A university robotics group needs a tetrahedral rolling robot for indoor driving trials. It is a radio-driven machine with a driven wheel at each of its four corners, and it drives on whichever face it lands on. The group knocks it over on purpose, so a fall must end neither the run nor the robot. It must travel in any direction and turn on the spot, on dry, level, hard floors at about 22 °C. It carries no payload.

The group's hand controller works at 2.4 GHz, and the robot must stop when the signal is lost. Its chargers give 8.4 V and 0.75 A for two-cell lithium packs, through a 5.5 x 2.1 mm barrel plug. Charging must not mean opening the robot, and repairs must need only hand tools.

A small prototype workshop builds each robot to order. It has a mill, a lathe, a laser cutter, a sheet brake, a soldering bench, and filament and resin printers that take pieces up to 250 x 210 mm in plan. Local suppliers cast, mould, spin, weld, anodise and make circuit boards.

| Need | Target or limit |
|---|---|
| Volume | 2 a year |
| Parts and bought-in work | under 1,500 euros each |
| Transport case, inside | 500 x 450 x 400 mm |
| Mass | 1.75 kg |
| Supply, running time | 7.4 V, 1 hour |
| Speed in any direction | at least 0.2 m/s |
| Peak torque at a wheel, for starting or a jam | 0.35 N m |
| Clearance under the body, for cables and mat edges | at least 20 mm |
| Vertical blow of a fall, on the top wheel or on any lower one | 200 N for some hundredths of a second |

## Design

**Size, wheels and drive**

1. **Legs of 219 mm.** Four equal legs run from a central core to the wheels. The case's 400 mm height allows about 248 mm from core centre to wheel centre. I take 219 mm, which holds a motor, its bearings and a wheel in line. Tipping over an edge drops the centre by 0.244 of the leg, here 53 mm, so a longer leg only makes the fall worse. The robot measures 428 x 380 x 361 mm.

2. **Split balls, not roller wheels.** A roller wheel shows its side plate to the floor when it lands end on, and needs many small rollers and pins. A ball cut into two freewheeling halves has a tread nearly all round and needs one cross axle. The lower shafts slope 19.5°, so a 70 mm ball rolls on a radius of 35 x cos 19.5° = 33 mm, and its pole never reaches the floor. The lowest point of the body, a vertex plate's edge, clears the floor by 23.5 mm. A 60 mm ball would leave about 18 mm.

3. **A gearmotor in line with each leg.** A motor in the core with a belt would add pulleys and a tensioner four times over. A 25 mm, 75:1 gearmotor fits inside the leg. With 2.0 kg on three wheels and friction of 0.4, a wheel slips at 2.0 x 9.81 / 3 x 0.4 x 0.033 = 0.09 N m; the motor is rated at 0.15. Unloaded, 75 rpm gives 0.26 m/s. At the slipping torque it keeps about 64 rpm, or 0.22 m/s.

4. **Current limit of 1.4 A.** The motor stalls at 0.6 N m and 2.2 A, so the limit leaves 0.6 x 1.4 / 2.2 = 0.38 N m. Unlimited, a full pack drives 8.4 V / 2.7 ohm = 3.1 A through a stalled motor, and its plug bears 2 A.

**Keeping a fall out of the gearboxes**

5. **A frame round the core.** A 200 N blow puts 200 x cos 19.5° = 189 N across a lower shaft. Without a frame, that bends the leg at its hinge bolts with 189 N x 140 mm = 26 N m. The bolts lie 14.5 mm off the axis, so the worst one takes 1.2 kN, or 58 MPa on two 3.5 mm lugs: too much for printed plastic. Six struts therefore prop the legs near the wheels.

6. **Three bearings on each wheel hub.** On the motor's own 4 mm shaft, the blow would act at least 73 mm out and cause over 2 GPa. Instead, a 6900 and a 6000 in the motor sleeve hold the hub in line, and a 6801 in the vertex plate props it 46 mm from the ball's centre. The moment there is 8.7 N m. By estimate the sleeve's pair takes about 6.2 N m, or 780 N on each at 8 mm spacing, within their static ratings of about 1,270 and 1,960 N. The hub's D bore has 0.15 mm of play and 1 mm at its end, so it passes torque only.

7. **A metal hub.** The ball's 12.5 mm split lets an 11 mm shaft through with 0.75 mm a side. At the shaft's outer root the blow causes about 60 MPa. PLA bears 45, so the hub is 6061-T6. Even the whole 8.7 N m on its 10 mm nose would cause 89 MPa, far below the yield of about 275 MPa.

8. **Thickened rims on the balls.** A plain 2.4 mm shell is weakest at its open edge. It thickens over 10 mm to a rim 6 mm wide, which brings the estimated stress down to 36 MPa.

**A core that opens**

9. **Four hinged panels.** A one-piece core would have to be wired through a hatch. Four panels hinged to four corner pieces make a closed box, and each carries a share of the electronics: controller, two drivers and battery. When two bolts are out, the battery panel swings 86° on the third.

10. **Plastics by heat.** At rated torque a motor loses 2.9 W, and at 17 K/W its sleeve reaches 22 + 49 = 71 °C. PLA would soften, so the sleeve is ABS, good to 80 °C. The cooler corner piece and flange disc that touch it are PETG, good to 70 °C; in driving, wheel slip limits the sleeve to 22 + 1.9 x 17 = 54 °C. The rest of the structure is PLA.

11. **Price sets the process.** Two robots a year cannot pay for moulds, and milling the structure would cost more than printing it. The structure is printed, and metal is kept to three kinds of turned piece.

**Making**

- Core panels and battery panel: PLA, outer face on the bed.
- Corner piece: PETG, disc down and solid. Flange disc: PETG, flat.
- Motor sleeve: ABS, solid, upright on its mouth, so that motor bore and bearing seats are in line.
- Vertex plate: PLA, solid, lugs up; a collar is heat-staked over the bearing.
- Struts: PLA, lying flat at 35° across the bed, because they are 254 mm long.
- Hemispheres: PLA, rim down, with pointed hollows that need no support.
- Printed bearing seats have twelve crush ribs, which take up the printer's scatter.
- Hub: turned, milled, drilled and anodised. Cross axle: stainless 303, turned. Pole screw: 6061-T6, turned, broached and anodised.
- Circuit boards: FR4; the two driver boards are alike.

**Bought parts and leads**

- Gearmotors with encoders, bearings, circlips, screws and inserts.
- Microcontroller, 2.4 GHz radio and orientation sensor modules. The sensor tells which face is down.
- A 7.4 V, 1.5 Ah pack, main switch and charging socket. Four fifths of the charge at an estimated 1.1 A last 1.1 hours.
- Each motor lead starts inside the core and runs to a driver board. Motor cases stand still, so no slip rings are needed.

**Assembly and service**

1. Fit inserts, boards, pack, switch and socket to the panels.
2. Screw each motor into its sleeve and press in both bearings. Screw the flange disc to the corner piece, stand the sleeve in it and screw it down from behind.
3. Press and stake each 6801, and press the cross axle through the hub; fit hub, circlip and both ball halves.
4. Hinge three panels to the legs, plug in the leads and close the battery panel.
5. Push the vertices into the sleeves, then drop the struts over their lugs from outside and bolt them.
6. Tighten the hinges last, with all shafts turning freely. Zero the encoders with the poles level.

**Check against the brief**

- Volume: met; nothing needs tooling for two a year.
- Cost: not costed. Printing, standard bearings and stock gearmotors serve it, but the spare sleeve and vertex count towards the 1,500 euros and must be priced with the rest before release.
- Case: met, 428 x 380 x 361 mm.
- Mass: missed. The pieces add up to about 2.0 kg by estimate; metal hubs and their bearings are the price of keeping a fall out of the gearboxes. I see no cheap way to save 0.25 kg: can the group accept 2.0 kg, and what the stronger balls and lugs add?
- Supply: met, 7.4 V. Running time: to be tested, 1.1 hours estimated.
- Speed: to be tested, 0.22 m/s calculated. A wheel running aslant skids briefly as each pole passes under.
- Peak torque: to be tested, 0.38 N m calculated; the current limit's tolerance could use up that margin, and the limit must then be raised within the plugs' ratings.
- Clearance: met, 23.5 mm with the balls resting on their rims.
- Charging unopened: met, through the socket in the battery panel. It takes the 5.5 x 2.1 mm plug and is rated at 1 A, against the chargers' 0.75 A.
- Hand controller: not shown to match. The radio shares its 2.4 GHz band, but which protocol does the group use? If the nRF24L01 module cannot speak it, another radio must take its place.
- Driving on any face, turning on the spot, stopping when the signal is lost: to be tested, as they rest on the controller's software.
- Repairs with hand tools: missed in part. Boards, battery, struts and ball halves come off with them, but a motor's face screws lie behind two pressed bearings, and the 6801 is staked into its plate. Each robot therefore comes with a spare sleeve, its motor and bearings fitted, and a spare vertex plate with 6801, hub and axle; both go in with hand tools, but raise the price, and once they are used the workshop must make new ones. Can the group accept exchange units? If not, the bearings must be made removable with hand tools.
- 200 N blow: to be tested. Surviving a fall on a hard floor: missed. A truly rigid floor could give 340 N or more, which brings the printed lugs to their strength and exceeds the roughly 250 N that a hemisphere bears. The group's floors are hard, so the ball rims and lugs must be thickened; their sizes have to be worked out with a margin over the blow that they then cause, as stiffer pieces raise it. At 340 N each 6900 carries 780 x 340 / 200 = 1,326 N, just past its static rating of about 1,270 N, so the sleeve's pair must be spaced wider or the 6900 replaced by a stronger bearing. The first robot must be tumbled on concrete before use, and its 6900s then checked for rough running.

Also open: an end-on blow bears on the staked rim. The shear is only 200 / (π x 21 x 1.2) = 2.5 MPa, but the staking's strength has to be tested before release. The encoders have no index, so a lost count means zeroing again and interrupts the run; if tumbling causes one, each hub needs an index sensor. The processor's USB socket takes only a slim angled plug while its board is in place.

The model that follows still has the thinner rims and lugs and the overloaded 6900s. Release waits until these are put right, for the test of the staking, for the costing and for your answers on mass, repairs and the hand controller.

design.py (build123d, millimetres) builds the pieces and their assembly, and ends with product, the parts list, where each made piece names the folder of its shop programs. Its other words: bodies: what moves as one, the first standing still; joins: how the copies of a body hold; joints: a tree, each at 0 in the pose drawn; holds_by: the pair that keeps a setting, or hand, or load; flexible: thin and springy; rolls: how it runs on the floor; cables: drawn only; order: each copy with the way it comes from, and how far; show: about six seconds of the product at work; set: formed after fitting; along: threaded on before the wire is fixed; yearly: how many are made in a year; spec: the ratings, loads, sizes and flows of such a product; drives: what moves each axis. Part 1 of 2:

FILE: design.py
"""Tetrahedral rolling robot: a hinged core, four motor legs, a frame of six struts and four split ball wheels."""

import math
from itertools import combinations

from build123d import *


# ---- Stations along a leg, from the core's centre
FLANGE_AT = 90
MOTOR_FACE = 134
NOSE_BEARING_AT = 139
SLEEVE_END = 151
SLEEVE_BEARING_END = 154
STRUT_BOLT_AT = 162.5
PLATE_AT = 172
WHEEL_AT = 219

# ---- Fasteners and fits
M3, M4 = 3, 4
M3_CLEAR, M4_CLEAR, M4_CORE = 3.4, 4.5, 3.3
M3_NUT = (5.5, 2.4)  # ISO 4032: across flats, height
M4_NUT = (7, 3.2, 5)  # ISO 10511: across flats, height of the hexagon, height over the nylon ring
M3_PAN, M4_PAN, M3_BUTTON = (5.6, 2.4), (8, 3.1), (5.7, 1.65)  # heads of ISO 7045 and ISO 7380
INSERT_D, M4_INSERT_D, INSERT_L, SHORT_INSERT_L = 4, 5, 4, 3  # brass heat-set inserts
PRESS = 0.04  # interference of the cross axle in the hub
# A printed bearing seat is not machined. It stands upright and comes out 0.15 small, give or take 0.15: its bore then still clears the bearing,
# and ribs in it, which the bearing flattens, still grip
CRUSH_RIBS, CRUSH_RIB_D = 12, 2
CRUSH, LIGHT_CRUSH = 0.2, 0.1  # their interference on diameter; the 6801's thin ring must not be pinched, and is staked as well
TIGHT, SLIP = 0.01, 0.01  # a turned seat over (k6) or under (g6) its bearing's bore
SLIDE = 0.15  # play on diameter of the hub's D bore, which takes torque only
SNUG, PUSH = 0.2, 0.3  # play on diameter in a printed hole that locates, and in one that only guides
SIDE_PLAY = 0.1  # each side of a pair of lugs
LEAD_IN = 0.5

# ---- Core panels
PANEL_OUT = 44  # core centre to the outer face
PANEL_T = 3
PANEL_LONG = 59.5  # panel centre to a long edge
PANEL_SHORT = 64.5  # panel centre to a short edge; the head of the next hinge bolt passes over it
SEAM = 0.3  # between the mitres of two panels
KNUCKLE_AT = 69.5  # panel centre to a hinge bolt
KNUCKLE_D, KNUCKLE_T, KNUCKLE_SPAN = 8, 5, 30
KNUCKLE_ROOT = 12  # how far its gusset runs back on to the panel
BOSS_AT, BOSS_D, BOSS_H = 37, 9, 5  # three bosses carry a board

# ---- Corner pieces, flange discs and sleeves
CORNER_D, CORNER_T = 66, 2
CORNER_BODY_D, CORNER_BODY_T = 42, 5
LUG_T = 3.5
LUG_SUNK = 1  # a lug's profile runs this far into the piece that carries it
LUG_ROOT = 1.5  # the slope at the foot of a lug
WEB_PAST = 2.4  # the web between two lugs runs this far past their bolt's axis
ENCODER_WAY_D = 23  # through the corner piece
FLANGE_D, FLANGE_T = 62, 2
FLANGE_SCREW_AT, FLANGE_SCREW_L = 25, 6
FLANGE_PAD_D, FLANGE_PAD_H = 10, 1.5  # round each insert
SLEEVE_D = 35
FOOT_SCREWS, FOOT_SCREW_AT = 6, 15  # thread-forming, from behind into the sleeve's wall
FOOT_SCREW_D, FOOT_SCREW_L, FOOT_SCREW_HEAD = 2.2, 16, (4.2, 1.8)
FOOT_PILOT_D, FOOT_PILOT_L, FOOT_CLEAR = 1.8, 13, 2.5
WEB_T, MOTOR_SCREW_L = 3, 6  # the wall across the sleeve that the gearbox's face is screwed to
SLEEVE_RELIEF_D = 19.4  # under the nose bearing; a groove runs past its seat for each of those screws' heads
SLEEVE_SCREW_AT, SLEEVE_SCREW_L = 121, 6
SLEEVE_NUT_AT = 15.2  # from the leg's axis to the floor of the nut's pocket

# ---- Gearmotor, 25 mm class with a 4 mm D shaft
GEARBOX_D, GEARBOX_L = 25, 23
CAN_D, CAN_L, CAN_EDGE = 24.4, 31, 1
ENCODER_D, ENCODER_L = 21.6, 12
MOTOR_BOSS_D, MOTOR_BOSS_H = 7, 2.5
MOTOR_HOLES, MOTOR_HOLE_DEPTH = 17, 4
SHAFT_D, SHAFT_FLAT, SHAFT_L, SHAFT_FLAT_L = 4, 3.5, 12, 9.2

# ---- Frame
PLATE_D, PLATE_T = 52, 5
PLATE_LUG_D, PLATE_LUG_T = 12.4, 4
PLATE_LIP, PLATE_RELIEF_D, PLATE_RELIEF = 1.1, 18, 0.4  # the lip bears on the outer ring only
RIM_D, RIM_FOOT_D, RIM_T, RIM_OPENING = 25, 29, 1.2, 19  # staked over the shaft bearing's outer ring
STRUT_BOLT_R = 19
STRUT_W, STRUT_H = 20, 11
STRUT_ON_BED = 35  # degrees
FORK_GAP, FORK_DEPTH = 13, 17
STRUT_BOLT_HEAD, STRUT_PIN_D, STRUT_THREAD_L = (9, 1.5), 5, 6  # a shoulder screw; the shoulder is as long as the strut is wide
STRUT_HOLE_D = STRUT_PIN_D + SNUG

# ---- Wheels
WHEEL_D = 70  # over the ribs
SPLIT = 12.5
RIBS, RIB_D, RIB_H, RIB_END = 12, 1.5, 0.6, 15  # a rib ends 15 degrees short of the pole
SHELL_T, SPOKES, SPOKE_T, WHEEL_BOSS_D = 2.4, 6, 2, 28  # inside of a hemisphere
BEAD_W, BEAD_H = 6, 10  # the shell thickens inward toward its rim, which lands on the floor in a tumble
POLE_PIN_D, POLE_HOLE_D = 5, 6
WHEEL_BEARING = (8, 12.5, 22, 7)  # 608: bore, inner ring, outside, width
SHAFT_BEARING = (12, 14.9, 21, 5)  # 6801, in the vertex plate
SLEEVE_BEARING = (10, 15.1, 26, 8)  # 6000
NOSE_BEARING = (10, 13.8, 22, 6)  # 6900, behind it in the sleeve
WHEEL_BEARING_AT = 9.5  # from the ball's centre
BEARING_EDGE = 0.3  # chamfer of the rings
BORE_GROOVE_D, BORE_GROOVE_W, BORE_CLIP_T = 23, 1.1, 1  # DIN 472 22 x 1
BORE_CLIP_PLAY = 0.5  # to the bearing, which stops early on the layers of its printed cone

# ---- Wheel hub
# A tumble drops the centre of mass 53 mm and lands on one ball with up to 200 N, 189 N of it across the shaft.
# The sleeve's two bearings hold the hub in line with the motor, so that core, sleeve and hub are one leg, which the frame props at the shaft bearing.
HUB_D = 11
HUB_COLLAR_D, HUB_COLLAR_T = 14, 0.5  # the 6801's abutment
HUB_HEAD_D, HUB_HEAD_L, HUB_HEAD_T = 18, 17, 11.5  # milled flat, to run in the split
HUB_RAMP = 1.5  # leads on to the shaft bearing's seat
ROOT_R = 0.2  # at each bearing's shoulder
CLIP_GROOVE_D, CLIP_GROOVE_W, CLIP_T, CLIP_LAND = 11.5, 1.1, 1, 1.2  # DIN 471 12 x 1
NOSE_OUT = 1  # the nose passes its last bearing by this much
END_PLAY, BORE_END_PLAY = 0.5, 1  # at the sleeve's bearings, which float, and at the floor of the D bore: no thrust reaches the gearbox
D_RELIEF_D, D_RELIEF_L = 2, 3  # the cutter runs on past both ends of the flat

# ---- Cross axle and pole screws
AXLE_D, AXLE_COLLAR_D = 11, 12.5
AXLE_SHORT = 0.2  # of the bearing's outer face, so that the pole screw clamps the inner ring
AXLE_THREAD_L, AXLE_DRILL_L = 10, 12.5
POLE_FLANGE_D, POLE_FLANGE_T = 11, 2
POLE_THREAD_L, POLE_RELIEF_D, POLE_RELIEF_W = 8, 3, 1.5
POLE_KEY, POLE_KEY_L, POLE_DRILL_L = 2.5, 3, 4  # hexagon socket

# ---- Battery panel, at the rear left, and what it carries
PACK = (34, 56, 17)
PACK_X = -10
CRADLE_FLOOR, CRADLE_WALL, CRADLE_H = 3.2, 2, 10
STRAP_W, STRAP_T, STRAP_Y = 8, 1, 15
SWITCH_X = 40
SWITCH_CUT, SWITCH_PANEL_T = (19.2, 13), 1.4  # the standard cut-out of a 21 x 15 rocker switch
SWITCH_RIM, SWITCH_DEPTH, SWITCH_TILT = (21, 15, 2), 12.5, 10
SWITCH_TABS, SWITCH_TAB = (-7, 0, 7), (0.8, 4.8, 7.5)  # the lamp's return, supply and load
JACK_X = 21  # the charging socket, for a 5.5 x 2.1 barrel plug
JACK_D, JACK_FLATS, JACK_L = 12, 11, 14
JACK_FLANGE, JACK_MOUTH, JACK_PIN_D, JACK_NUT = (13.8, 2), (6.3, 10), 2, (14, 4.3)
JACK_TABS, JACK_TAB = (0, -4, 4), (2.2, 0.4, 4.5)  # pin, sleeve and an unused contact

# ---- Boards. Places are x, y and angle on the board
BOARD_T, BOARD_HOLE, BOARD_CORNER, BOARD_SCREW_L = 1.6, 3.2, 4, 6
BOARD_LONG = 43  # centre to the edges beside the screws
CONTROLLER_SHORT, DRIVER_SHORT = 46, 28  # centre to the edges that face the legs
PITCH, HEADER_H, HEADER_HOLE = 2.54, 2.5, 1
SIGNAL_AT = 24
SIGNAL_X, SIGNAL_Y = SIGNAL_AT * math.cos(math.radians(60)), SIGNAL_AT * math.sin(math.radians(60))
PROCESSOR_PLACE, RADIO_PLACE, SENSOR_PLACE = (18.5, 0, -90), (-29, 10, 90), (-22.5, -21.5, 90)
SENSOR_HOLES, SENSOR_HOLE_D = ((-7.6, 11.5), (7.6, 11.5)), 2.7
CONTROLLER_SOCKETS = {
    "Signal": [(SIGNAL_X, SIGNAL_Y, -30), (SIGNAL_X, -SIGNAL_Y, 210)],
    "Power": [(-8, 20, 0), (-8, -20, 0)],
    "Battery": [(-14, -7, 0)],
    "Switch": [(-14.4, 6, 90)],
}
DRIVER_SOCKETS = {"Signal": [(-SIGNAL_AT, 0, 90)], "Power": [(-9, 0, 90)], "Motor": [(21, 12, 90), (21, -12, 90)]}
# ways, pitch, pin, hole in the board, length, width, offset of the body, socket height, mated height
CONNECTORS = {
    "Motor": (6, 2, 0.5, 0.75, 13.9, 4.5, -0.55, 6, 8),  # JST PH
    "Signal": (10, 2, 0.5, 0.75, 21.9, 4.5, -0.55, 6, 8),  # JST PH
    "Power": (2, 2.5, 0.7, 1, 7.4, 5.8, -0.5, 7, 9.8),  # JST XH
    "Switch": (3, 3.96, 1.2, 1.7, 11.8, 8.5, -0.55, 10.9, 16.5),  # JST VH
    "Battery": (2, 5, 1.6, 1.8, 10.2, 5.2, 0, 10.7, 17),  # XT30
}
SOCKET_WALL, SOCKET_FLOOR, PIN_TAIL = 0.6, 1.8, 3.2
MOTOR_LEAD_D, SIGNAL_LEAD_D, WIRE_D, THIN_WIRE_D = 3.5, 3.5, 1.8, 1.4

TOP_WHEEL_TURN = 10
SLEEVE_TURN = {"top": 30, "left": 210, "right": 270, "rear": 30}

# ---- Worked out from the above
SLOPE = math.asin(1 / 3)  # of a leg to each of its three panels
HALF_ANGLE = math.asin(1 / math.sqrt(3))  # of a strut to its leg, and of a panel's mitre
BALL_R = WHEEL_D / 2 - RIB_H
CENTRE = Vector(0, 0, WHEEL_AT / 3 + math.sqrt((WHEEL_D / 2) ** 2 - (SPLIT / 2) ** 2))
HINGE_DEPTH = PANEL_OUT - KNUCKLE_D / 2
HINGE_AT = HINGE_DEPTH * math.sin(SLOPE) + KNUCKLE_AT * math.cos(SLOPE)
HINGE_R = HINGE_DEPTH * math.cos(SLOPE) - KNUCKLE_AT * math.sin(SLOPE)
STRUT_L = 2 * (STRUT_BOLT_AT * math.cos(HALF_ANGLE) - STRUT_BOLT_R * math.sin(HALF_ANGLE))
STRUT_OUT = STRUT_BOLT_AT * math.sin(HALF_ANGLE) + STRUT_BOLT_R * math.cos(HALF_ANGLE)
SLEEVE_AT = FLANGE_AT + CORNER_T
CAN_END = MOTOR_FACE - GEARBOX_L - CAN_L
SHAFT_BEARING_AT = PLATE_AT + PLATE_T - PLATE_LIP - PLATE_RELIEF - SHAFT_BEARING[3]
SLEEVE_BEARING_AT = SLEEVE_BEARING_END - SLEEVE_BEARING[3]
CLIP_GROOVE_AT = SHAFT_BEARING_AT - CLIP_GROOVE_W
HUB_NOSE_AT = NOSE_BEARING_AT - NOSE_OUT
HUB_BORE_L = MOTOR_FACE + SHAFT_L + BORE_END_PLAY - HUB_NOSE_AT
BORE_GROOVE_AT = WHEEL_BEARING_AT - BORE_CLIP_PLAY - BORE_CLIP_T
POLE_SCREW_AT = WHEEL_BEARING_AT + WHEEL_BEARING[3]
POLE_PIN_L = BALL_R - 0.2 - POLE_SCREW_AT
AXLE_END = POLE_SCREW_AT - AXLE_SHORT
SHAFT_SEAT_D = SHAFT_BEARING[2] + PUSH
COLLAR_H = (RIM_T * (RIM_D**2 - RIM_OPENING**2) + 2 * SHAFT_SEAT_D * LEAD_IN**2) / (RIM_D**2 - SHAFT_SEAT_D**2)  # of the staked rim's volume
FOOT_SCREW_SEAT = FLANGE_AT - CORNER_BODY_T + FOOT_SCREW_HEAD[1]
FLAT_X = SHAFT_FLAT - SHAFT_D / 2
BOARD_AT = PANEL_T + BOSS_H
PACK_AT = PANEL_T + CRADLE_FLOOR

UP = (Align.CENTER, Align.CENTER, Align.MIN)
DOWN = (Align.CENTER, Align.CENTER, Align.MAX)


# ======== Printed pieces

def six_sided(long, short):
    """A triangle with its tips cut off; one short edge faces +x."""
    with BuildSketch() as outline:
        RegularPolygon(long, 3, major_radius=False)
        RegularPolygon(short, 3, major_radius=False, rotation=180, mode=Mode.INTERSECT)
    return outline.sketch


def pair(profile, span, thickness, bore, at):
    """Two lugs of one profile (drawn in XZ), span over their outer faces, bored in line at (x, z). Their edges and the mouths of their holes lead in."""
    with BuildPart() as lugs:
        with BuildSketch(Plane.XZ.offset(-span / 2), Plane.XZ.offset(span / 2 - thickness)):
            add(profile)
            with Locations(at):
                Circle(bore / 2, mode=Mode.SUBTRACT)
        extrude(amount=thickness)
        chamfer(lugs.faces().filter_by(Plane.XZ).edges(), LEAD_IN)
    return lugs.part


def crush_ribs(tips_d, start, end):
    """They stand in the wall of a printed bearing seat, and lead in at both ends."""
    with BuildPart() as ribs:
        with Locations((0, 0, start)), PolarLocations((tips_d + CRUSH_RIB_D) / 2, CRUSH_RIBS, 180 / CRUSH_RIBS):
            Cylinder(CRUSH_RIB_D / 2, end - start, align=UP)
        chamfer(ribs.edges().filter_by(GeomType.CIRCLE), BEARING_EDGE)
    return ribs.part


def hanging_lug(x, z, d, root):
    """Profile of a lug that is round about (x, z) and runs straight up to root."""
    with BuildSketch() as profile:
        with Locations((x, z)):
            Circle(d / 2)
            Rectangle(d, root - z, align=(Align.CENTER, Align.MIN))
    return profile.sketch


def bare_panel():
    """Outer face on z = 0, the core's inside toward +z; two hinge knuckles on each short edge."""
    r = KNUCKLE_D / 2
    with BuildSketch() as knuckle:
        with Locations((KNUCKLE_AT, r)):
            Circle(r)
        Polygon((KNUCKLE_AT - KNUCKLE_ROOT, 0), (KNUCKLE_AT + r * math.tan(math.pi / 8), 0), (KNUCKLE_AT + r * math.sqrt(0.5), r - r * math.sqrt(0.5)),
                (KNUCKLE_AT, KNUCKLE_D), (KNUCKLE_AT - r, KNUCKLE_D), (KNUCKLE_AT - KNUCKLE_ROOT, PANEL_T), align=None)
    knuckles = pair(knuckle.sketch, KNUCKLE_SPAN, KNUCKLE_T, M3_CLEAR, (KNUCKLE_AT, r))
    with BuildPart() as hinge:  # the bolt is pushed through and draws an insert in the far knuckle against a step: eight turns clamp the lugs
        add(knuckles)
        with Locations(Location((KNUCKLE_AT, KNUCKLE_SPAN / 2, r), (90, 0, 0))):
            Cylinder(INSERT_D / 2, INSERT_L, align=UP, mode=Mode.SUBTRACT)
    mitre = PANEL_LONG - ((PANEL_OUT - PANEL_T) / math.tan(HALF_ANGLE) - SEAM / 2 / math.sin(HALF_ANGLE))
    with BuildPart() as bevel:
        with BuildSketch(Plane.XZ):
            Polygon((-PANEL_LONG, PANEL_T - mitre * math.tan(HALF_ANGLE)), (mitre - PANEL_LONG, PANEL_T), (-PANEL_LONG, PANEL_T), align=None)
        extrude(amount=PANEL_LONG, both=True)
    with BuildPart() as panel:
        extrude(six_sided(PANEL_LONG, PANEL_SHORT), PANEL_T)
        with PolarLocations(0, 3):
            add(bevel.part, mode=Mode.SUBTRACT)
            add(hinge.part)
    return panel.part


def make_core_panel():
    plain = bare_panel()
    with BuildPart() as panel:
        add(plain)
        with Locations((0, 0, PANEL_T)), PolarLocations(BOSS_AT, 3, 60):
            Cylinder(BOSS_D / 2, BOSS_H, align=UP)
        with Locations((0, 0, BOARD_AT)), PolarLocations(BOSS_AT, 3, 60):
            Hole(INSERT_D / 2, INSERT_L + 1.5)
    return panel.part


def make_battery_panel():
    plain = bare_panel()
    width, length = PACK[0] + 2 * PUSH, PACK[1] + 2 * PUSH
    with BuildPart() as panel:
        add(plain)
        with Locations((PACK_X, 0, PANEL_T)):  # cradle
            Box(width + 2 * CRADLE_WALL, length + 2 * CRADLE_WALL, CRADLE_H, align=UP)
        with Locations((PACK_X, 0, PACK_AT)):
            Box(width, length, CRADLE_H, align=UP, mode=Mode.SUBTRACT)
        with Locations((PACK_X, STRAP_Y, PANEL_T), (PACK_X, -STRAP_Y, PANEL_T)):  # a tunnel for each strap, and a gap in both walls
            Box(2 * width, STRAP_W + 1, STRAP_T + 0.6, align=UP, mode=Mode.SUBTRACT)
            with GridLocations(PACK[0] + 2 * CRADLE_WALL, 0, 2, 1):
                Box(2 * CRADLE_WALL, STRAP_W + 1, CRADLE_H, align=UP, mode=Mode.SUBTRACT)
        with Locations(Location((SWITCH_X, 0, 0), (0, 0, 90))):  # cut-out, thinned for the switch's catches
            Box(*SWITCH_CUT, PANEL_T, align=UP, mode=Mode.SUBTRACT)
            with Locations((0, 0, SWITCH_PANEL_T)):
                Box(SWITCH_CUT[0] + 4, SWITCH_CUT[1], PANEL_T, align=UP, mode=Mode.SUBTRACT)
        with BuildSketch(), Locations((JACK_X, 0)):  # its flats keep the charging socket from turning
            Circle((JACK_D + PUSH) / 2)
            Rectangle(2 * JACK_D, JACK_FLATS + PUSH, mode=Mode.INTERSECT)
        extrude(amount=PANEL_T, mode=Mode.SUBTRACT)
    return panel.part


def make_corner_piece():
    """The disc lies on z = 0; three pairs of hinge lugs hang under its body, and the motor's tail passes between them."""
    hinge = (HINGE_R, HINGE_AT - FLANGE_AT)
    span = KNUCKLE_SPAN - 2 * (KNUCKLE_T + SIDE_PLAY)
    lugs = pair(hanging_lug(*hinge, KNUCKLE_D, LUG_SUNK - CORNER_BODY_T), span, LUG_T, M3_CLEAR, hinge)
    bore, way_r, can = (GEARBOX_D + SNUG) / 2, ENCODER_WAY_D / 2, CAN_END + CAN_EDGE - FLANGE_AT
    bridge, head = can - (bore - way_r), FOOT_SCREW_HEAD[0] + PUSH
    with BuildPart() as web:  # behind the bolt, it holds the two lugs apart against the clamp, and it widens to brace their roots
        with BuildSketch(Plane.XZ):
            back, front, end = HINGE_R - KNUCKLE_D / 2 + LEAD_IN, HINGE_R - (M3_CLEAR + SNUG) / 2, hinge[1] - WEB_PAST
            root = HINGE_R + KNUCKLE_D / 2 - LEAD_IN
            Polygon((back, end), (front, end), (front, bridge), (root, -CORNER_BODY_T), (root, 0), (back, 0), align=None)
        extrude(amount=span / 2 - LUG_T + LUG_SUNK, both=True)
    with BuildPart() as roots:  # a slope at the inner foot of each lug, clear of the panel's knuckle
        with BuildSketch(Plane.YZ.offset(HINGE_R - KNUCKLE_D / 2)):
            foot, toe = span / 2 - LUG_SUNK, span / 2 + LUG_ROOT
            Polygon((foot, -CORNER_BODY_T), (foot, -CORNER_BODY_T - LUG_ROOT - LUG_SUNK), (toe, -CORNER_BODY_T), align=None)
        extrude(amount=KNUCKLE_D / 2)
        mirror(about=Plane.XZ)
    with BuildPart() as corner:
        Cylinder(CORNER_D / 2, CORNER_T, align=UP)
        Cylinder(CORNER_BODY_D / 2, CORNER_BODY_T, align=DOWN)
        with PolarLocations(0, 3, 60):
            add(lugs)
            add(web.part)
            add(roots.part)
        with BuildSketch() as pads:
            SlotCenterToCenter(2 * FLANGE_SCREW_AT, FLANGE_PAD_D, rotation=90)
        extrude(pads.sketch, -FLANGE_PAD_H)
        Hole(way_r)
        with Locations((0, 0, can)):  # room for the motor's can
            Cylinder(bore, CORNER_T - can, align=UP, mode=Mode.SUBTRACT)
            Cone(way_r, bore, bore - way_r, align=DOWN, mode=Mode.SUBTRACT)
        chamfer(corner.faces().sort_by(Axis.Z)[-1].inner_wires()[0].edges(), LEAD_IN)
        with Locations((0, 0, FOOT_SCREW_SEAT - FLANGE_AT)), PolarLocations(FOOT_SCREW_AT, FOOT_SCREWS):  # for the sleeve's foot screws; each head's recess is open to the bore
            Cylinder(FOOT_CLEAR / 2, CORNER_BODY_T + CORNER_T, align=UP, mode=Mode.SUBTRACT)
            Cylinder(head / 2, FOOT_SCREW_HEAD[1], align=DOWN, mode=Mode.SUBTRACT)
            Box(head, head, FOOT_SCREW_HEAD[1], align=(Align.MAX, Align.CENTER, Align.MAX), mode=Mode.SUBTRACT)
        with Locations((0, 0, bridge)), PolarLocations(FOOT_SCREW_AT, 3, 60):  # a foot screw's way through each web
            Box(KNUCKLE_D, head, -CORNER_BODY_T - bridge, align=UP, mode=Mode.SUBTRACT)
        with Locations((0, 0, -FLANGE_PAD_H)), PolarLocations(FLANGE_SCREW_AT, 2, 90):  # inserts from below, which the screws draw against a step
            Cylinder(M4_INSERT_D / 2, SHORT_INSERT_L, align=UP, mode=Mode.SUBTRACT)
            Cylinder(M4_CLEAR / 2, FLANGE_PAD_H + CORNER_T, align=UP, mode=Mode.SUBTRACT)
    return corner.part


def make_flange_disc():
    """Screwed flat on the corner piece, it centres the sleeve's foot and takes its side load."""
    with BuildPart() as disc:
        Cylinder(FLANGE_D / 2, FLANGE_T, align=UP)
        Hole((SLEEVE_D + SNUG) / 2)
        chamfer(disc.faces().sort_by(Axis.Z)[-1].inner_wires()[0].edges(), LEAD_IN)
        with PolarLocations(FLANGE_SCREW_AT, 2, 90):
            Hole(M4_CLEAR / 2)
    return disc.part


def make_motor_sleeve():
    """Its foot stands on z = 0 and the side screw lies along +x. The motor goes in from the foot, and a 6900 and a 6000 bearing into the mouth."""
    r, top, bore = SLEEVE_D / 2, SLEEVE_END - SLEEVE_AT, (GEARBOX_D + SNUG) / 2
    face, pilot, relief = MOTOR_FACE - SLEEVE_AT, (MOTOR_BOSS_D + SNUG) / 2, SLEEVE_RELIEF_D / 2
    seat, stop = (SLEEVE_BEARING[2] + PUSH) / 2, SLEEVE_BEARING_AT + BEARING_EDGE + PUSH / 2 - SLEEVE_AT  # the outer ring's edge stops on a 45 degree cone
    nose_seat, nose_stop = (NOSE_BEARING[2] + PUSH) / 2, NOSE_BEARING_AT + BEARING_EDGE + PUSH / 2 - SLEEVE_AT
    nose_mouth = stop - seat + nose_seat
    with BuildPart() as sleeve:
        with BuildSketch(Plane.XZ):
            Polygon((bore + LEAD_IN, 0), (r - LEAD_IN, 0), (r, LEAD_IN), (r, top - LEAD_IN), (r - LEAD_IN, top), (seat + LEAD_IN, top), (seat, top - LEAD_IN),
                    (seat, stop), (nose_seat, nose_mouth), (nose_seat, nose_stop), (relief, nose_stop - nose_seat + relief), (relief, face + WEB_T),
                    (pilot, face + WEB_T), (pilot, face + LEAD_IN), (pilot + LEAD_IN, face), (bore, face), (bore, LEAD_IN), align=None)
        revolve(axis=Axis.Z)
        add(crush_ribs(SLEEVE_BEARING[2] - CRUSH, stop, top - LEAD_IN))
        add(crush_ribs(NOSE_BEARING[2] - CRUSH, nose_stop, nose_mouth))
        with Locations((0, 0, face + WEB_T)), PolarLocations(MOTOR_HOLES / 2, 2, 90):
            Cylinder(M3_CLEAR / 2, WEB_T, align=DOWN, mode=Mode.SUBTRACT)
            Cylinder(M3_BUTTON[0] / 2 + PUSH, stop - face - WEB_T, align=UP, mode=Mode.SUBTRACT)
        with PolarLocations(FOOT_SCREW_AT, FOOT_SCREWS, 180 / FOOT_SCREWS):
            Cylinder(FOOT_PILOT_D / 2, FOOT_PILOT_L, align=UP, mode=Mode.SUBTRACT)
        # The side screw, finger tight, keeps the gearbox's thick shell from rattling in the bore. Its nut goes in from inside and bears on the wall.
        with BuildSketch(Plane.YZ), Locations((0, SLEEVE_SCREW_AT - SLEEVE_AT)):
            RegularPolygon((M3_NUT[0] + SNUG) / 2, 6, major_radius=False, rotation=30)
        extrude(amount=SLEEVE_NUT_AT, mode=Mode.SUBTRACT)
        with Locations(Location((0, 0, SLEEVE_SCREW_AT - SLEEVE_AT), (0, 90, 0))):
            Cylinder(M3_CLEAR / 2, r, align=UP, mode=Mode.SUBTRACT)
    return sleeve.part


def vertex_plate(rim):
    """The inner face lies on z = 0; a pair of lugs for each of three struts hangs under it. rim: the section of the bearing seat's mouth."""
    bolt = (STRUT_BOLT_R, STRUT_BOLT_AT - PLATE_AT)
    span = FORK_GAP - 2 * SIDE_PLAY
    lugs = pair(hanging_lug(*bolt, PLATE_LUG_D, 0), span, PLATE_LUG_T, STRUT_HOLE_D, bolt)
    with BuildPart() as roots:  # square, where the lugs' chamfers would leave a notch
        with Locations((STRUT_BOLT_R, 0, 0)), GridLocations(0, span - PLATE_LUG_T, 1, 2):
            Box(PLATE_LUG_D, PLATE_LUG_T, LEAD_IN, align=DOWN)
    with BuildPart() as ramps:  # beside the lugs, so that a strut drops in from outside between two vertices that already stand
        with BuildSketch(Plane.XZ.offset(span / 2), Plane.XZ.offset(-(STRUT_W + 2 * PUSH) / 2)), Locations(Location(bolt, math.degrees(HALF_ANGLE))):
            Rectangle(PLATE_D, STRUT_H + PUSH, align=(Align.MIN, Align.CENTER))
        extrude(amount=(STRUT_W + 2 * PUSH - span) / 2)
    mouth = SHAFT_BEARING_AT - PLATE_AT
    with BuildPart() as plate:
        Cylinder(PLATE_D / 2, PLATE_T, align=UP)
        chamfer(plate.faces().sort_by(Axis.Z)[-1].edges(), LEAD_IN)
        Cone(RIM_D / 2, RIM_FOOT_D / 2, -mouth, align=DOWN)
        with Locations((0, 0, mouth)):  # seat for a 6801 bearing
            Cylinder(SHAFT_SEAT_D / 2, SHAFT_BEARING[3], align=UP, mode=Mode.SUBTRACT)
            Cylinder(PLATE_RELIEF_D / 2, SHAFT_BEARING[3] + PLATE_RELIEF, align=UP, mode=Mode.SUBTRACT)
            add(crush_ribs(SHAFT_BEARING[2] - LIGHT_CRUSH, BEARING_EDGE, SHAFT_BEARING[3] - BEARING_EDGE))
        Hole(HUB_COLLAR_D / 2 + LEAD_IN)
        with BuildSketch(Plane.XZ), Locations((0, mouth)):
            Polygon(*rim, align=None)
        revolve(axis=Axis.Z)
        with PolarLocations(0, 3):
            add(ramps.part, mode=Mode.SUBTRACT)
            add(lugs)
            add(roots.part)
    return plate.part


def make_vertex_plate():
    """With its rim staked over the bearing, which takes the wheel's thrust into the frame."""
    return vertex_plate([(RIM_OPENING / 2, 0), (RIM_OPENING / 2, -RIM_T), (RIM_D / 2, -RIM_T), (RIM_D / 2, 0)])


def vertex_plate_blank():
    """As printed: the rim stands up as a collar with a lead-in."""
    seat = SHAFT_SEAT_D / 2
    return vertex_plate([(seat, 0), (seat, LEAD_IN - COLLAR_H), (seat + LEAD_IN, -COLLAR_H), (RIM_D / 2, -COLLAR_H), (RIM_D / 2, 0)])


def make_strut():
    """Forked at both ends, its outer face toward +z. It lies across the printer's bed, which is shorter than the strut."""
    side = Plane.XZ.rotated((0, 0, STRUT_ON_BED))
    with BuildPart() as strut:
        with BuildSketch(side):
            SlotCenterToCenter(STRUT_L, STRUT_H)
            with GridLocations(STRUT_L, 0, 2, 1):
                Circle(STRUT_HOLE_D / 2, mode=Mode.SUBTRACT)
        extrude(amount=STRUT_W / 2, both=True)
        with BuildSketch():
            with PolarLocations(STRUT_L / 2, 2, STRUT_ON_BED):
                RectangleRounded(2 * FORK_DEPTH, FORK_GAP, 1)
        extrude(amount=STRUT_H, both=True, mode=Mode.SUBTRACT)
        chamfer(strut.edges().filter_by(GeomType.CIRCLE).filter_by(lambda edge: abs(edge.radius - STRUT_HOLE_D / 2) < 0.01), LEAD_IN)
        chamfer(strut.edges().filter_by(GeomType.CIRCLE).filter_by(lambda edge: abs(edge.radius - STRUT_H / 2) < 0.01)
                .filter_by(lambda edge: abs(edge.arc_center.dot(side.z_dir)) < FORK_GAP / 2 + 0.01), LEAD_IN)  # the mouth of each fork
    return strut.part


def make_hemisphere():
    """The ball's centre is the origin and the pole lies on +z."""
    rim, inner, boss = SPLIT / 2, BALL_R - SHELL_T, WHEEL_BOSS_D / 2
    seat = (WHEEL_BEARING[2] + PUSH) / 2
    stop = POLE_SCREW_AT - BEARING_EDGE - PUSH / 2  # the outer ring's edge stops on a 45 degree cone, which prints unsupported
    groove, groove_end = BORE_GROOVE_D / 2, BORE_GROOVE_AT + BORE_GROOVE_W
    ridge = (inner * math.cos(math.radians(50)), inner * math.sin(math.radians(50)))  # the pockets' roofs meet here and print unsupported
    bead_r, bead_end = math.sqrt(BALL_R**2 - rim**2) - BEAD_W, rim + BEAD_H
    with BuildPart() as pockets:
        with BuildSketch(Plane.XZ):
            with BuildLine():
                wall = RadiusArc((math.sqrt(inner**2 - bead_end**2), bead_end), ridge, -inner)
                Polyline(ridge, (boss, ridge[1] - ridge[0] + boss), (boss, rim), (bead_r, rim), wall @ 0)
            make_face()
        revolve(axis=Axis.Z)
        with PolarLocations(0, SPOKES // 2):
            Box(WHEEL_D, SPOKE_T, WHEEL_D, mode=Mode.SUBTRACT)
    with BuildPart() as rib:
        with BuildSketch():
            with Locations(((WHEEL_D - RIB_D) / 2, 0)):
                Circle(RIB_D / 2)
        revolve(axis=Axis((0, 0, 0), (0, -1, 0)), revolution_arc=90 - RIB_END)
    with BuildPart() as half:
        Sphere(BALL_R, arc_size1=0, align=UP, rotation=(0, 0, 180 / RIBS))
        with PolarLocations(0, RIBS):
            add(rib.part)
        split(bisect_by=Plane.XY.offset(rim))
        add(pockets.part, mode=Mode.SUBTRACT)
        with BuildSketch(Plane.XZ):  # groove for the bore circlip, seat for a 608 bearing and room for the pole screw
            Polygon((0, rim), (seat + LEAD_IN, rim), (seat, rim + LEAD_IN), (seat, BORE_GROOVE_AT), (groove, BORE_GROOVE_AT),
                    (groove, groove_end), (seat, groove_end + groove - seat), (seat, stop), (POLE_HOLE_D / 2, stop + seat - POLE_HOLE_D / 2),
                    (POLE_HOLE_D / 2, WHEEL_D), (0, WHEEL_D), align=None)
        revolve(axis=Axis.Z, mode=Mode.SUBTRACT)
        add(crush_ribs(WHEEL_BEARING[2] - CRUSH, groove_end + LEAD_IN, stop))
    return half.part


# ======== Turned pieces

def hub_outline():
    """Radius and z of the hub's corners, from the nose to the head."""
    nose, step = HUB_NOSE_AT - WHEEL_AT, SLEEVE_BEARING_END + END_PLAY - WHEEL_AT
    land, shoulder = CLIP_GROOVE_AT - CLIP_LAND - WHEEL_AT, SHAFT_BEARING_AT + SHAFT_BEARING[3] - WHEEL_AT
    r, r_nose, r_seat = HUB_D / 2, (SLEEVE_BEARING[0] - SLIP) / 2, (SHAFT_BEARING[0] + TIGHT) / 2
    collar, head = HUB_COLLAR_D / 2, HUB_HEAD_D / 2
    return [(r_nose - LEAD_IN, nose), (r_nose, nose + LEAD_IN), (r_nose, step), (r, step), (r, land - HUB_RAMP), (r_seat, land), (r_seat, shoulder),
            (collar, shoulder), (collar, shoulder + HUB_COLLAR_T), (r, shoulder + HUB_COLLAR_T + collar - r),
            (r, r - head - HUB_HEAD_L / 2), (head, -HUB_HEAD_L / 2), (head, HUB_HEAD_L / 2)]


def make_wheel_hub():
    """The ball's centre is the origin: the shaft runs down -z to the motor, the cross axle's hole lies along y.
    It is anodised orange aluminium, as a printed shaft this thin snaps in a tumble"""
    outline = hub_outline()
    nose = outline[0][1]
    with BuildPart() as hub:
        with BuildSketch(Plane.XZ) as section:
            Polygon((0, nose), *outline, (0, HUB_HEAD_L / 2), align=None)
            fillet([section.vertices().sort_by_distance(outline[k])[0] for k in (2, 6)], ROOT_R)
            with Locations((CLIP_GROOVE_D / 2, CLIP_GROOVE_AT - WHEEL_AT)):
                Rectangle(HUB_D, CLIP_GROOVE_W, align=(Align.MIN, Align.MIN), mode=Mode.SUBTRACT)
        revolve(axis=Axis.Z)
        with GridLocations(0, HUB_HEAD_T + HUB_HEAD_D, 1, 2):
            Box(HUB_HEAD_D, HUB_HEAD_D, 2 * HUB_HEAD_L, mode=Mode.SUBTRACT)
        Cylinder(AXLE_D / 2, HUB_HEAD_D, rotation=(90, 0, 0), mode=Mode.SUBTRACT)
        with BuildSketch(Plane.XY.offset(nose)):  # D bore for the motor's 4 mm shaft: 78 MPa on the flat at the peak torque
            Circle((SHAFT_D + SLIDE) / 2)
            with Locations((FLAT_X + SLIDE / 2, 0)):
                Rectangle(SHAFT_D, SHAFT_D, align=(Align.MIN, Align.CENTER), mode=Mode.SUBTRACT)
            with Locations((FLAT_X + (SLIDE - D_RELIEF_D) / 2, 0)):
                SlotCenterToCenter(D_RELIEF_L, D_RELIEF_D, rotation=90)
        extrude(amount=HUB_BORE_L, mode=Mode.SUBTRACT)
        with Locations((0, 0, nose)):
            Cone(SHAFT_D / 2 + LEAD_IN, 0, SHAFT_D / 2 + LEAD_IN, align=UP, mode=Mode.SUBTRACT)
    return hub.part


def axle_outline(side):
    """Radius and z of the cross axle's corners, from its end to its middle: the end with the collar (side 1), or the one that is pressed through (-1)."""
    seat, r = (WHEEL_BEARING[0] - SLIP) / 2, (AXLE_D + PRESS) / 2
    end = [(seat - LEAD_IN, AXLE_END), (seat, AXLE_END - LEAD_IN), (seat, WHEEL_BEARING_AT)]
    if side > 0:
        return [*end, (AXLE_COLLAR_D / 2, WHEEL_BEARING_AT), (AXLE_COLLAR_D / 2, HUB_HEAD_T / 2)]
    return [(x, -z) for x, z in (*end, (r - BEARING_EDGE, WHEEL_BEARING_AT), (r, WHEEL_BEARING_AT - 2 * LEAD_IN), (r, -HUB_HEAD_T / 2))]


def make_cross_axle():
    """About the ball's centre, along z. It is pressed through the hub's head up to its collar; each end has a seat for a 608 bearing and is tapped M4"""
    point = M4_CORE / 2 / math.tan(math.radians(59))
    with BuildPart() as axle:
        with BuildSketch(Plane.XZ) as section:
            Polygon((0, -AXLE_END), *axle_outline(-1), *axle_outline(1)[::-1], (0, AXLE_END), align=None)
            fillet([section.vertices().sort_by_distance(axle_outline(side)[2])[0] for side in (1, -1)], ROOT_R)
        revolve(axis=Axis.Z)
        with BuildSketch(Plane.XZ):
            Polygon((0, AXLE_END), (0, AXLE_END - AXLE_DRILL_L - point), (M4_CORE / 2, AXLE_END - AXLE_DRILL_L), (M4_CORE / 2, AXLE_END - AXLE_THREAD_L),
                    (M4 / 2, AXLE_END - AXLE_THREAD_L), (M4 / 2, AXLE_END - LEAD_IN), (M4 / 2 + LEAD_IN, AXLE_END), align=None)
            mirror(about=Plane.XZ)
        revolve(axis=Axis.Z, mode=Mode.SUBTRACT)
    return axle.part


def make_pole_screw():
    """Its flange bears on z = 0. It lies captive behind the hemisphere's bearing, and a key through the pole draws that bearing on to the cross axle."""
    pin, flange = POLE_PIN_D / 2, POLE_FLANGE_D / 2
    with BuildPart() as screw:
        with BuildSketch(Plane.XZ):
            Polygon((0, -POLE_THREAD_L), (M4 / 2 - LEAD_IN, -POLE_THREAD_L), (M4 / 2, LEAD_IN - POLE_THREAD_L), (M4 / 2, -POLE_RELIEF_W), (POLE_RELIEF_D / 2, -POLE_RELIEF_W),
                    (POLE_RELIEF_D / 2, 0), (flange, 0), (flange, POLE_FLANGE_T), (pin, POLE_FLANGE_T), (pin, POLE_PIN_L - BEARING_EDGE), (pin - BEARING_EDGE, POLE_PIN_L),
                    (POLE_KEY / 2, POLE_PIN_L), (POLE_KEY / 2, POLE_PIN_L - POLE_DRILL_L), (0, POLE_PIN_L - POLE_DRILL_L), align=None)
        revolve(axis=Axis.Z)
        with BuildSketch(Plane.XY.offset(POLE_PIN_L)):
            RegularPolygon(POLE_KEY / 2 + 0.02, 6, major_radius=False)
        extrude(amount=-POLE_KEY_L, mode=Mode.SUBTRACT)
    return screw.part


# ======== Circuit boards

def on_board(x, y, angle):
    return Location((x, y, 0), (0, 0, angle))


def pins(ways, pitch, rows=1, row_pitch=0):
    """Pins about their middle, the ways along x."""
    return [((i - (ways - 1) / 2) * pitch, (k - (rows - 1) / 2) * row_pitch) for i in range(ways) for k in range(rows)]


PROCESSOR_PINS, RADIO_PINS, SENSOR_PINS = pins(2, 7 * PITCH, 20, PITCH), pins(2, PITCH, 4, PITCH), pins(8, PITCH)


def bare_board(short, sockets, more_holes=()):
    holes = [(place, pins(*CONNECTORS[kind][:2]), CONNECTORS[kind][3]) for kind, places in sockets.items() for place in places]
    outline = six_sided(BOARD_LONG, short)
    with BuildPart() as board:
        with BuildSketch() as plan:
            add(outline)
            fillet(plan.vertices(), BOARD_CORNER)
            with PolarLocations(BOSS_AT, 3, 60):
                Circle(BOARD_HOLE / 2, mode=Mode.SUBTRACT)
            for place, points, d in [*holes, *more_holes]:
                with Locations(on_board(*place)), Locations(*points):
                    Circle(d / 2, mode=Mode.SUBTRACT)
        extrude(amount=BOARD_T)
    return board.part


def make_controller_board():
    return bare_board(CONTROLLER_SHORT, CONTROLLER_SOCKETS, [(PROCESSOR_PLACE, PROCESSOR_PINS, HEADER_HOLE), (RADIO_PLACE, RADIO_PINS, HEADER_HOLE),
                                                             (SENSOR_PLACE, SENSOR_PINS, HEADER_HOLE), (SENSOR_PLACE, SENSOR_HOLES, SENSOR_HOLE_D)])


def make_driver_board():
    return bare_board(DRIVER_SHORT, DRIVER_SOCKETS)


# ======== Bought units

def make_gearmotor():
    """The gearbox's face lies on z = 0."""
    with BuildPart() as motor:
        Cylinder(GEARBOX_D / 2, GEARBOX_L, align=DOWN)
        chamfer(motor.edges().sort_by(Axis.Z)[-1], 0.4)
        Cylinder(CAN_D / 2, GEARBOX_L + CAN_L, align=DOWN)
        chamfer(motor.faces().sort_by(Axis.Z)[0].edges(), CAN_EDGE)
        with PolarLocations(MOTOR_HOLES / 2, 2, 90):
            Hole(M3 / 2, MOTOR_HOLE_DEPTH)
        Cylinder(MOTOR_BOSS_D / 2, MOTOR_BOSS_H, align=UP)
        Hole(SHAFT_D / 2 + 0.02, 8)
    return motor.part


def make_encoder():
    with BuildPart() as cap:
        Cylinder(ENCODER_D / 2, ENCODER_L, align=DOWN)
        fillet(cap.faces().sort_by(Axis.Z)[0].edges(), 1.5)
    return cap.part


def make_motor_shaft():
    with BuildPart() as shaft:
        with Locations((0, 0, SHAFT_L)):
            Cylinder(SHAFT_D / 2, SHAFT_L + 7.9, align=DOWN)
        chamfer(shaft.faces().sort_by(Axis.Z)[-1].edges(), 0.3)
        with Locations((FLAT_X, 0, SHAFT_L)):
            Box(SHAFT_D, SHAFT_D, SHAFT_FLAT_L, align=(Align.MIN, Align.CENTER, Align.MAX), mode=Mode.SUBTRACT)
    return shaft.part


def ring(bore, outside, width):
    with BuildPart() as part:
        Cylinder(outside / 2, width, align=UP)
        Hole(bore / 2)
    return part.part


def inner_ring(bore, inner, outside, width):
    with BuildPart() as part:
        Cylinder(inner / 2, width, align=UP)
        Hole(bore / 2)
        chamfer(part.edges().filter_by(GeomType.CIRCLE).group_by(SortBy.RADIUS)[0], BEARING_EDGE)
    return part.part


def outer_ring(bore, inner, outside, width):
    """With the balls and both shields, which lie a little under its faces."""
    with BuildPart() as part:
        Cylinder(outside / 2, width, align=UP)
        chamfer(part.edges().filter_by(GeomType.CIRCLE), BEARING_EDGE)
        Hole(inner / 2 + 0.05)
        with Locations((0, 0, 0), (0, 0, width)):
            Cylinder(outside / 2 - 1.5, 0.6, mode=Mode.SUBTRACT)
    return part.part


def make_wheel_bearing_inner():
    return inner_ring(*WHEEL_BEARING)

def make_wheel_bearing_outer():
    return outer_ring(*WHEEL_BEARING)


def make_shaft_bearing_inner():
    return inner_ring(*SHAFT_BEARING)


def make_shaft_bearing_outer():
    return outer_ring(*SHAFT_BEARING)


def make_sleeve_bearing_inner():
    return inner_ring(*SLEEVE_BEARING)


def make_sleeve_bearing_outer():
    return outer_ring(*SLEEVE_BEARING)


def make_nose_bearing_inner():
    return inner_ring(*NOSE_BEARING)


def make_nose_bearing_outer():
    return outer_ring(*NOSE_BEARING)


def make_circlip():
    inner, lug, back, gap, wide = CLIP_GROOVE_D / 2, 3.3, 1.8, 3.3, 3.4
    across = (gap + wide) / 2
    with BuildPart() as clip:
        with BuildSketch():
            with Locations((0, 0.2 * back)):
                Circle(inner + 0.8 * back)
            with Locations((-across, -0.6 * inner), (across, -0.6 * inner)):
                Rectangle(wide, inner + lug, align=(Align.CENTER, Align.MAX))
            Circle(inner + lug, mode=Mode.INTERSECT)
            Circle(inner, mode=Mode.SUBTRACT)
            Rectangle(gap, 2 * (inner + lug), align=(Align.CENTER, Align.MAX), mode=Mode.SUBTRACT)
            with Locations((-across, -6.5), (across, -6.5)):
                Circle(0.85, mode=Mode.SUBTRACT)  # for the pliers
        extrude(amount=CLIP_T)
    return clip.part


def make_bore_circlip():
    outer, lug, back, gap, eye = BORE_GROOVE_D / 2, 4.2, 2.5, 5.1, 2
    reach = outer - lug + eye
    turn = math.degrees(math.asin((gap / 2 + eye) / reach))
    with BuildPart() as clip:
        with BuildSketch():
            Circle(outer + back)
            with Locations((0, -0.2 * back)):
                Circle(outer - 0.8 * back, mode=Mode.SUBTRACT)
            with Locations(Rot(0, 0, turn)), Locations((-gap / 4, -outer)):
                Rectangle(2 * eye + gap / 2, 2 * lug)
            mirror(about=Plane.YZ)
            Circle(outer, mode=Mode.INTERSECT)
            Rectangle(gap, 2 * outer, align=(Align.CENTER, Align.MAX), mode=Mode.SUBTRACT)
            with PolarLocations(reach, 2, -90 - turn, 2 * turn, endpoint=True):
                Circle(eye / 2, mode=Mode.SUBTRACT)  # for the pliers
        extrude(amount=BORE_CLIP_T)
    return clip.part


def button_screw(length):
    """M3."""
    head_d, head_h = M3_BUTTON
    with BuildPart() as screw:
        with BuildSketch(Plane.XZ):
            with BuildLine():
                dome = RadiusArc((head_d / 2, 0.25), (0.2 * head_d, head_h), -0.6 * head_d)
                Polyline(dome @ 1, (0, head_h), (0, 0), (head_d / 2, 0), dome @ 0)
            make_face()
        revolve(axis=Axis.Z)
        Cylinder(M3 / 2, length, align=DOWN)
        chamfer(screw.faces().sort_by(Axis.Z)[0].edges(), 0.12 * M3)
        with BuildSketch(Plane.XY.offset(head_h)):
            RegularPolygon(1, 6, major_radius=False)
        extrude(amount=-1, mode=Mode.SUBTRACT)
    return screw.part


def pan_screw(d, length, head_d, head_h):
    with BuildPart() as screw:
        Cylinder(head_d / 2, head_h, align=UP)
        fillet(screw.faces().sort_by(Axis.Z)[-1].edges(), 0.55 * head_h)
        Cylinder(d / 2, length, align=DOWN)
        chamfer(screw.faces().sort_by(Axis.Z)[0].edges(), 0.12 * d)
        with Locations((0, 0, head_h)), PolarLocations(0, 2, 0, 180):
            Box(d, 0.22 * d, 0.6 * head_h, align=DOWN, mode=Mode.SUBTRACT)
    return screw.part


def nut(d, flats, height):
    with BuildPart() as part:
        with BuildSketch(Plane.XZ):
            Polygon((d / 2, 0), (flats / 2, 0), (0.6 * flats, 0.06 * flats), (0.6 * flats, height - 0.06 * flats), (flats / 2, height), (d / 2, height), align=None)
        revolve(axis=Axis.Z)
        with BuildSketch():
            RegularPolygon(flats / 2, 6, major_radius=False)
        extrude(amount=height, mode=Mode.INTERSECT)
    return part.part


def make_strut_bolt():
    """Its nut tightens on the shoulder, not on the fork and the thin lugs."""
    with BuildPart() as screw:
        Cylinder(STRUT_BOLT_HEAD[0] / 2, STRUT_BOLT_HEAD[1], align=UP)
        chamfer(screw.faces().sort_by(Axis.Z)[-1].edges(), 0.3)
        Cylinder(STRUT_PIN_D / 2, STRUT_W, align=DOWN)
        Cylinder(M4 / 2, STRUT_W + STRUT_THREAD_L, align=DOWN)
        chamfer(screw.faces().sort_by(Axis.Z)[0].edges(), 0.12 * M4)
        with BuildSketch(Plane.XY.offset(STRUT_BOLT_HEAD[1])):
            RegularPolygon(1.25, 6, major_radius=False)
        extrude(amount=-2, mode=Mode.SUBTRACT)
    return screw.part


def make_hinge_bolt():
    return button_screw(KNUCKLE_SPAN)


def make_motor_screw():
    return button_screw(MOTOR_SCREW_L)


def make_flange_screw():
    return pan_screw(M4, FLANGE_SCREW_L, *M4_PAN)


def make_sleeve_screw():
    return pan_screw(M3, SLEEVE_SCREW_L, *M3_PAN)


def make_board_screw():
    return pan_screw(M3, BOARD_SCREW_L, *M3_PAN)


def make_foot_screw():
    return pan_screw(FOOT_SCREW_D, FOOT_SCREW_L, *FOOT_SCREW_HEAD)


def make_sensor_screw():
    return pan_screw(2.5, 8, 5, 2.1)


def make_strut_nut():
    """Self-locking: the nylon ring is at the top."""
    flats, hexagon, height = M4_NUT
    plain = nut(M4, flats, hexagon)
    with BuildPart() as part:
        add(plain)
        Cylinder(flats / 2 - 0.2, height, align=UP)
        fillet(part.faces().sort_by(Axis.Z)[-1].edges(), 0.6)
        Hole(M4 / 2)
    return part.part


def make_sleeve_nut():
    return nut(M3, *M3_NUT)


def make_sensor_nut():
    return nut(2.5, 5, 2)


def make_sensor_spacer():
    return ring(SENSOR_HOLE_D, 5, HEADER_H)


def insert(thread, d, length):
    with BuildPart() as part:
        Cylinder(d / 2, length, align=DOWN)
        Hole(thread / 2)
    return part.part


def make_insert():
    return insert(M3, INSERT_D, INSERT_L)


def make_flange_insert():
    return insert(M4, M4_INSERT_D, SHORT_INSERT_L)


def make_battery():
    with BuildPart() as pack:
        Box(*PACK, align=UP)
        fillet(pack.edges(), 2)
    return pack.part


def make_strap():
    """Round the pack and through the tunnel under it; z = 0 is the pack's underside."""
    under = CRADLE_FLOOR - STRAP_T - 0.6
    with BuildPart() as strap:
        with BuildSketch(Plane.XZ):
            with Locations((0, (PACK[2] - under) / 2)):
                RectangleRounded(PACK[0] + 2 * STRAP_T, PACK[2] + under + 2 * STRAP_T, STRAP_T)
                Rectangle(PACK[0], PACK[2] + under, mode=Mode.SUBTRACT)
            with Locations((0, PACK[2] + 1.5 * STRAP_T)):
                Rectangle(PACK[0] - 8, STRAP_T)  # the overlap that closes it
        extrude(amount=STRAP_W / 2, both=True)
    return strap.part


def make_switch_housing():
    """The rim seats on z = 0 and the body lies under it."""
    end = SWITCH_CUT[0] / 2 - 0.2
    with BuildPart() as housing:
        Box(*SWITCH_RIM, align=UP)
        fillet(housing.edges().filter_by(Axis.Z), 1)
        chamfer(housing.faces().sort_by(Axis.Z)[-1].edges(), 0.5)
        Box(SWITCH_CUT[0] - 0.3, SWITCH_CUT[1] - 0.3, SWITCH_DEPTH, align=DOWN)
        with BuildSketch(Plane.XZ):  # snap catches
            Polygon((end, -0.8), (end + 0.75, -2.9), (end, -8), align=None)
            mirror(about=Plane.YZ)
        extrude(amount=3, both=True)
        with Locations((0, 0, -4.6)):
            Box(SWITCH_CUT[0] - 2.3, SWITCH_CUT[1] - 1.7, SWITCH_DEPTH, align=UP, mode=Mode.SUBTRACT)
        with Locations(Location((0, 0, SWITCH_RIM[2] / 2), (90, 0, 0))):
            Cylinder(0.65, SWITCH_CUT[1] - 0.8, mode=Mode.SUBTRACT)
        with Locations(*[(x, 0, -SWITCH_DEPTH) for x in SWITCH_TABS]):
            Box(*SWITCH_TAB, align=DOWN)
    return housing.part


def make_switch_rocker():
    """About its pivot."""
    r, top = SWITCH_CUT[0] / 2 - 1.3, SWITCH_RIM[2] / 2 + 0.3
    rise = top + r * math.tan(math.radians(SWITCH_TILT))
    with BuildPart() as rocker:
        with BuildSketch(Plane.XZ):
            Circle(r)
            Polygon((0, top), (-r, rise), (-r, -2), (r, -2), (r, rise), align=None, mode=Mode.INTERSECT)
        extrude(amount=SWITCH_CUT[1] / 2 - 1, both=True)
        Cylinder(0.6, SWITCH_CUT[1] - 0.9, rotation=(90, 0, 0))
    return rocker.part


def make_charging_socket():
    """The flange seats on z = 0 and the threaded neck lies under it."""
    with BuildPart() as body:
        Cylinder(JACK_D / 2, JACK_L, align=DOWN)
        Box(JACK_D, JACK_FLATS, 2 * JACK_L, mode=Mode.INTERSECT)
        Cylinder(JACK_FLANGE[0] / 2, JACK_FLANGE[1], align=UP)
        chamfer(body.edges().group_by(Axis.Z)[-1], 0.5)
        with Locations((0, 0, JACK_FLANGE[1])):
            Cylinder(JACK_MOUTH[0] / 2, JACK_MOUTH[1], align=DOWN, mode=Mode.SUBTRACT)
        with Locations((0, 0, JACK_FLANGE[1] - 1)):
            Cylinder(JACK_PIN_D / 2, JACK_MOUTH[1], align=DOWN)
        with Locations(*[(0, y, -JACK_L) for y in JACK_TABS]):
            Box(*JACK_TAB, align=DOWN)
    return body.part


def make_charging_nut():
    return nut(JACK_D, *JACK_NUT)


def board_socket(kind):
    """A shrouded header that stands on z = 0, with a slot for the plug's key."""
    ways, pitch, pin, _, length, width, offset, height, _ = CONNECTORS[kind]
    with BuildPart() as socket:
        with Locations((0, offset, 0)):
            Box(length, width, height, align=UP)
        with Locations((0, offset, SOCKET_FLOOR)):
            Box(length - 2 * SOCKET_WALL, width - 2 * SOCKET_WALL, height, align=UP, mode=Mode.SUBTRACT)
            Box(length / 3, width, height, align=(Align.CENTER, Align.MIN, Align.MIN), mode=Mode.SUBTRACT)
        with Locations((0, 0, -PIN_TAIL)), Locations(*pins(ways, pitch)):
            Cylinder(pin / 2, PIN_TAIL + height - 1, align=UP)
    return socket.part


def lead_plug(kind):
    """Drawn mated, in its socket's coordinates."""
    ways, pitch, pin, _, length, width, offset, height, mated = CONNECTORS[kind]
    with BuildPart() as plug:
        with Locations((0, offset, SOCKET_FLOOR)):
            Box(length - 2 * SOCKET_WALL, width - 2 * SOCKET_WALL, mated - SOCKET_FLOOR, align=UP)
            chamfer(plug.faces().sort_by(Axis.Z)[0].edges(), 0.3)
            Box(length / 3 - 0.2, width / 2, mated - SOCKET_FLOOR, align=(Align.CENTER, Align.MIN, Align.MIN))
        with Locations((0, offset, mated)):
            Box(length, width, mated - height - 0.6, align=DOWN)  # grip
        with Locations(*pins(ways, pitch)):
            Cylinder(pin / 2, height - 0.5, align=UP, mode=Mode.SUBTRACT)
    return plug.part


def make_motor_socket():
    return board_socket("Motor")


def make_signal_socket():
    return board_socket("Signal")


def make_power_socket():
    return board_socket("Power")


def make_switch_socket():
    return board_socket("Switch")


def make_battery_socket():
    return board_socket("Battery")


def make_motor_plug():
    return lead_plug("Motor")


def make_signal_plug():
    return lead_plug("Signal")


def make_power_plug():
    return lead_plug("Power")


def make_switch_plug():
    return lead_plug("Switch")


def make_battery_plug():
    return lead_plug("Battery")


def module(points, card, parts, holes=()):
    """A small board on soldered pin headers. card and each of parts: x, y, length, width, height."""
    with BuildPart() as unit:
        with Locations(*points):
            Box(PITCH, PITCH, HEADER_H, align=UP)
            with Locations((0, 0, -PIN_TAIL)):
                Cylinder(0.35, PIN_TAIL + HEADER_H + card[4] + 0.8, align=UP)
        with Locations((*card[:2], HEADER_H)):
            Box(*card[2:], align=UP)
        for x, y, *size in parts:
            with Locations((x, y, HEADER_H + card[4])):
                Box(*size, align=UP)
        for hole in holes:
            with Locations(hole):
                Hole(SENSOR_HOLE_D / 2)
    return unit.part


def make_processor():
    """Microcontroller, flash, USB socket, boot button and crystal."""
    return module(PROCESSOR_PINS, (0, 0, 21, 51, 1), [(0, -1, 7, 7, 0.9), (-3.5, 6.5, 3, 2, 0.6), (0, 24, 7.5, 5.6, 2.7), (-3.5, 13, 3.4, 4.2, 2.4), (-2, -9, 3.2, 2.5, 0.8)])


def make_radio():
    """Transceiver and crystal; the printed aerial lies at the far end."""
    return module(RADIO_PINS, (11.7, -1.8, 29, 15.3, 1.2), [(9, 0.5, 4, 4, 0.9), (10, -6.5, 10.5, 4, 3.4)])


def make_sensor():
    """Accelerometer and gyroscope chip, and its regulator."""
    return module(SENSOR_PINS, (0, 6.4, 20.6, 15.6, 1.2), [(0, 6.5, 4, 4, 0.9), (-6.5, 4.5, 3, 1.6, 1.1)], SENSOR_HOLES)


# ======== Places

def sloping(azimuth):
    return Vector(math.cos(SLOPE), 0, -math.sin(SLOPE)).rotate(Axis.Z, azimuth)


LEGS = {"top": Vector(0, 0, 1), "left": sloping(210), "right": sloping(330), "rear": sloping(90)}


def leg_frame(leg, toward):
    """At the core's centre: z along one leg, x toward another."""
    return Plane(CENTRE, LEGS[toward] + LEGS[leg] / 3, LEGS[leg]).location


def point(frame, *local):
    return (frame * Pos(*local)).position


def way(frame, *local):
    """A direction of that frame, its z if none is given."""
    return (point(frame, *(local or (0, 0, 1))) - frame.position).normalized()


ALONG_X, ALONG_Y, OVER = Rot(0, 90, 0), Rot(-90, 0, 0), Rot(180, 0, 0)  # each turns z that way

legs = [leg_frame(*two) for two in (("top", "rear"), ("left", "rear"), ("right", "top"), ("rear", "top"))]
sleeves = [frame * Rot(0, 0, SLEEVE_TURN[leg]) for leg, frame in zip(LEGS, legs)]
sleeve_screws = [frame * Pos(0, 0, SLEEVE_SCREW_AT) * ALONG_X for frame in sleeves]
motor_screws = [frame * Pos(0, side * MOTOR_HOLES / 2, MOTOR_FACE + WEB_T) for frame in sleeves for side in (1, -1)]
foot_screws = [frame * Rot(0, 0, 360 * k / FOOT_SCREWS) * Pos(FOOT_SCREW_AT, 0, FOOT_SCREW_SEAT) * OVER for frame in legs for k in range(FOOT_SCREWS)]
flange_screws = [frame * Pos(0, side * FLANGE_SCREW_AT, FLANGE_AT) for frame in legs for side in (1, -1)]

hubs = [legs[0] * Rot(0, 0, TOP_WHEEL_TURN - 90), *(leg_frame(leg, "top") for leg in ("left", "right", "rear"))]
halves = [frame * Pos(0, 0, WHEEL_AT) * Rot(0, math.degrees(SLOPE), 0) * Rot(side * 90, 0, 0) for frame in hubs for side in (1, -1)]

# Each panel lies opposite one leg: the front panel, the rear right panel, the bottom panel and, at the rear left, the battery panel.
OPPOSITE = ("rear", "left", "top", "right")
panels = [leg_frame(leg, toward) * Pos(0, 0, -PANEL_OUT) for leg, toward in zip(OPPOSITE, ("right", "rear", "rear", "rear"))]
HINGES = [(leg, opposite) for opposite in OPPOSITE for leg in LEGS if leg != opposite]
hinges = [leg_frame(*two) * Pos(-HINGE_R, 0, HINGE_AT) * ALONG_Y for two in HINGES]

EDGES = list(combinations(LEGS, 2))
struts = [Plane(CENTRE + (LEGS[a] + LEGS[b]).normalized() * STRUT_OUT, LEGS[a] - LEGS[b], LEGS[a] + LEGS[b]).location for a, b in EDGES]
TURNED_BOLTS = {("top", "left"), ("left", "top"), ("top", "right"), ("right", "left")}
strut_bolts = [leg_frame(*end) * Pos(STRUT_BOLT_R, 0, STRUT_BOLT_AT) * ALONG_Y * Rot(180 * (end in TURNED_BOLTS), 0, 0) for a, b in EDGES for end in ((a, b), (b, a))]

boards = [frame * Pos(0, 0, BOARD_AT) for frame in panels[:3]]
board_tops = [frame * Pos(0, 0, BOARD_T) for frame in boards]
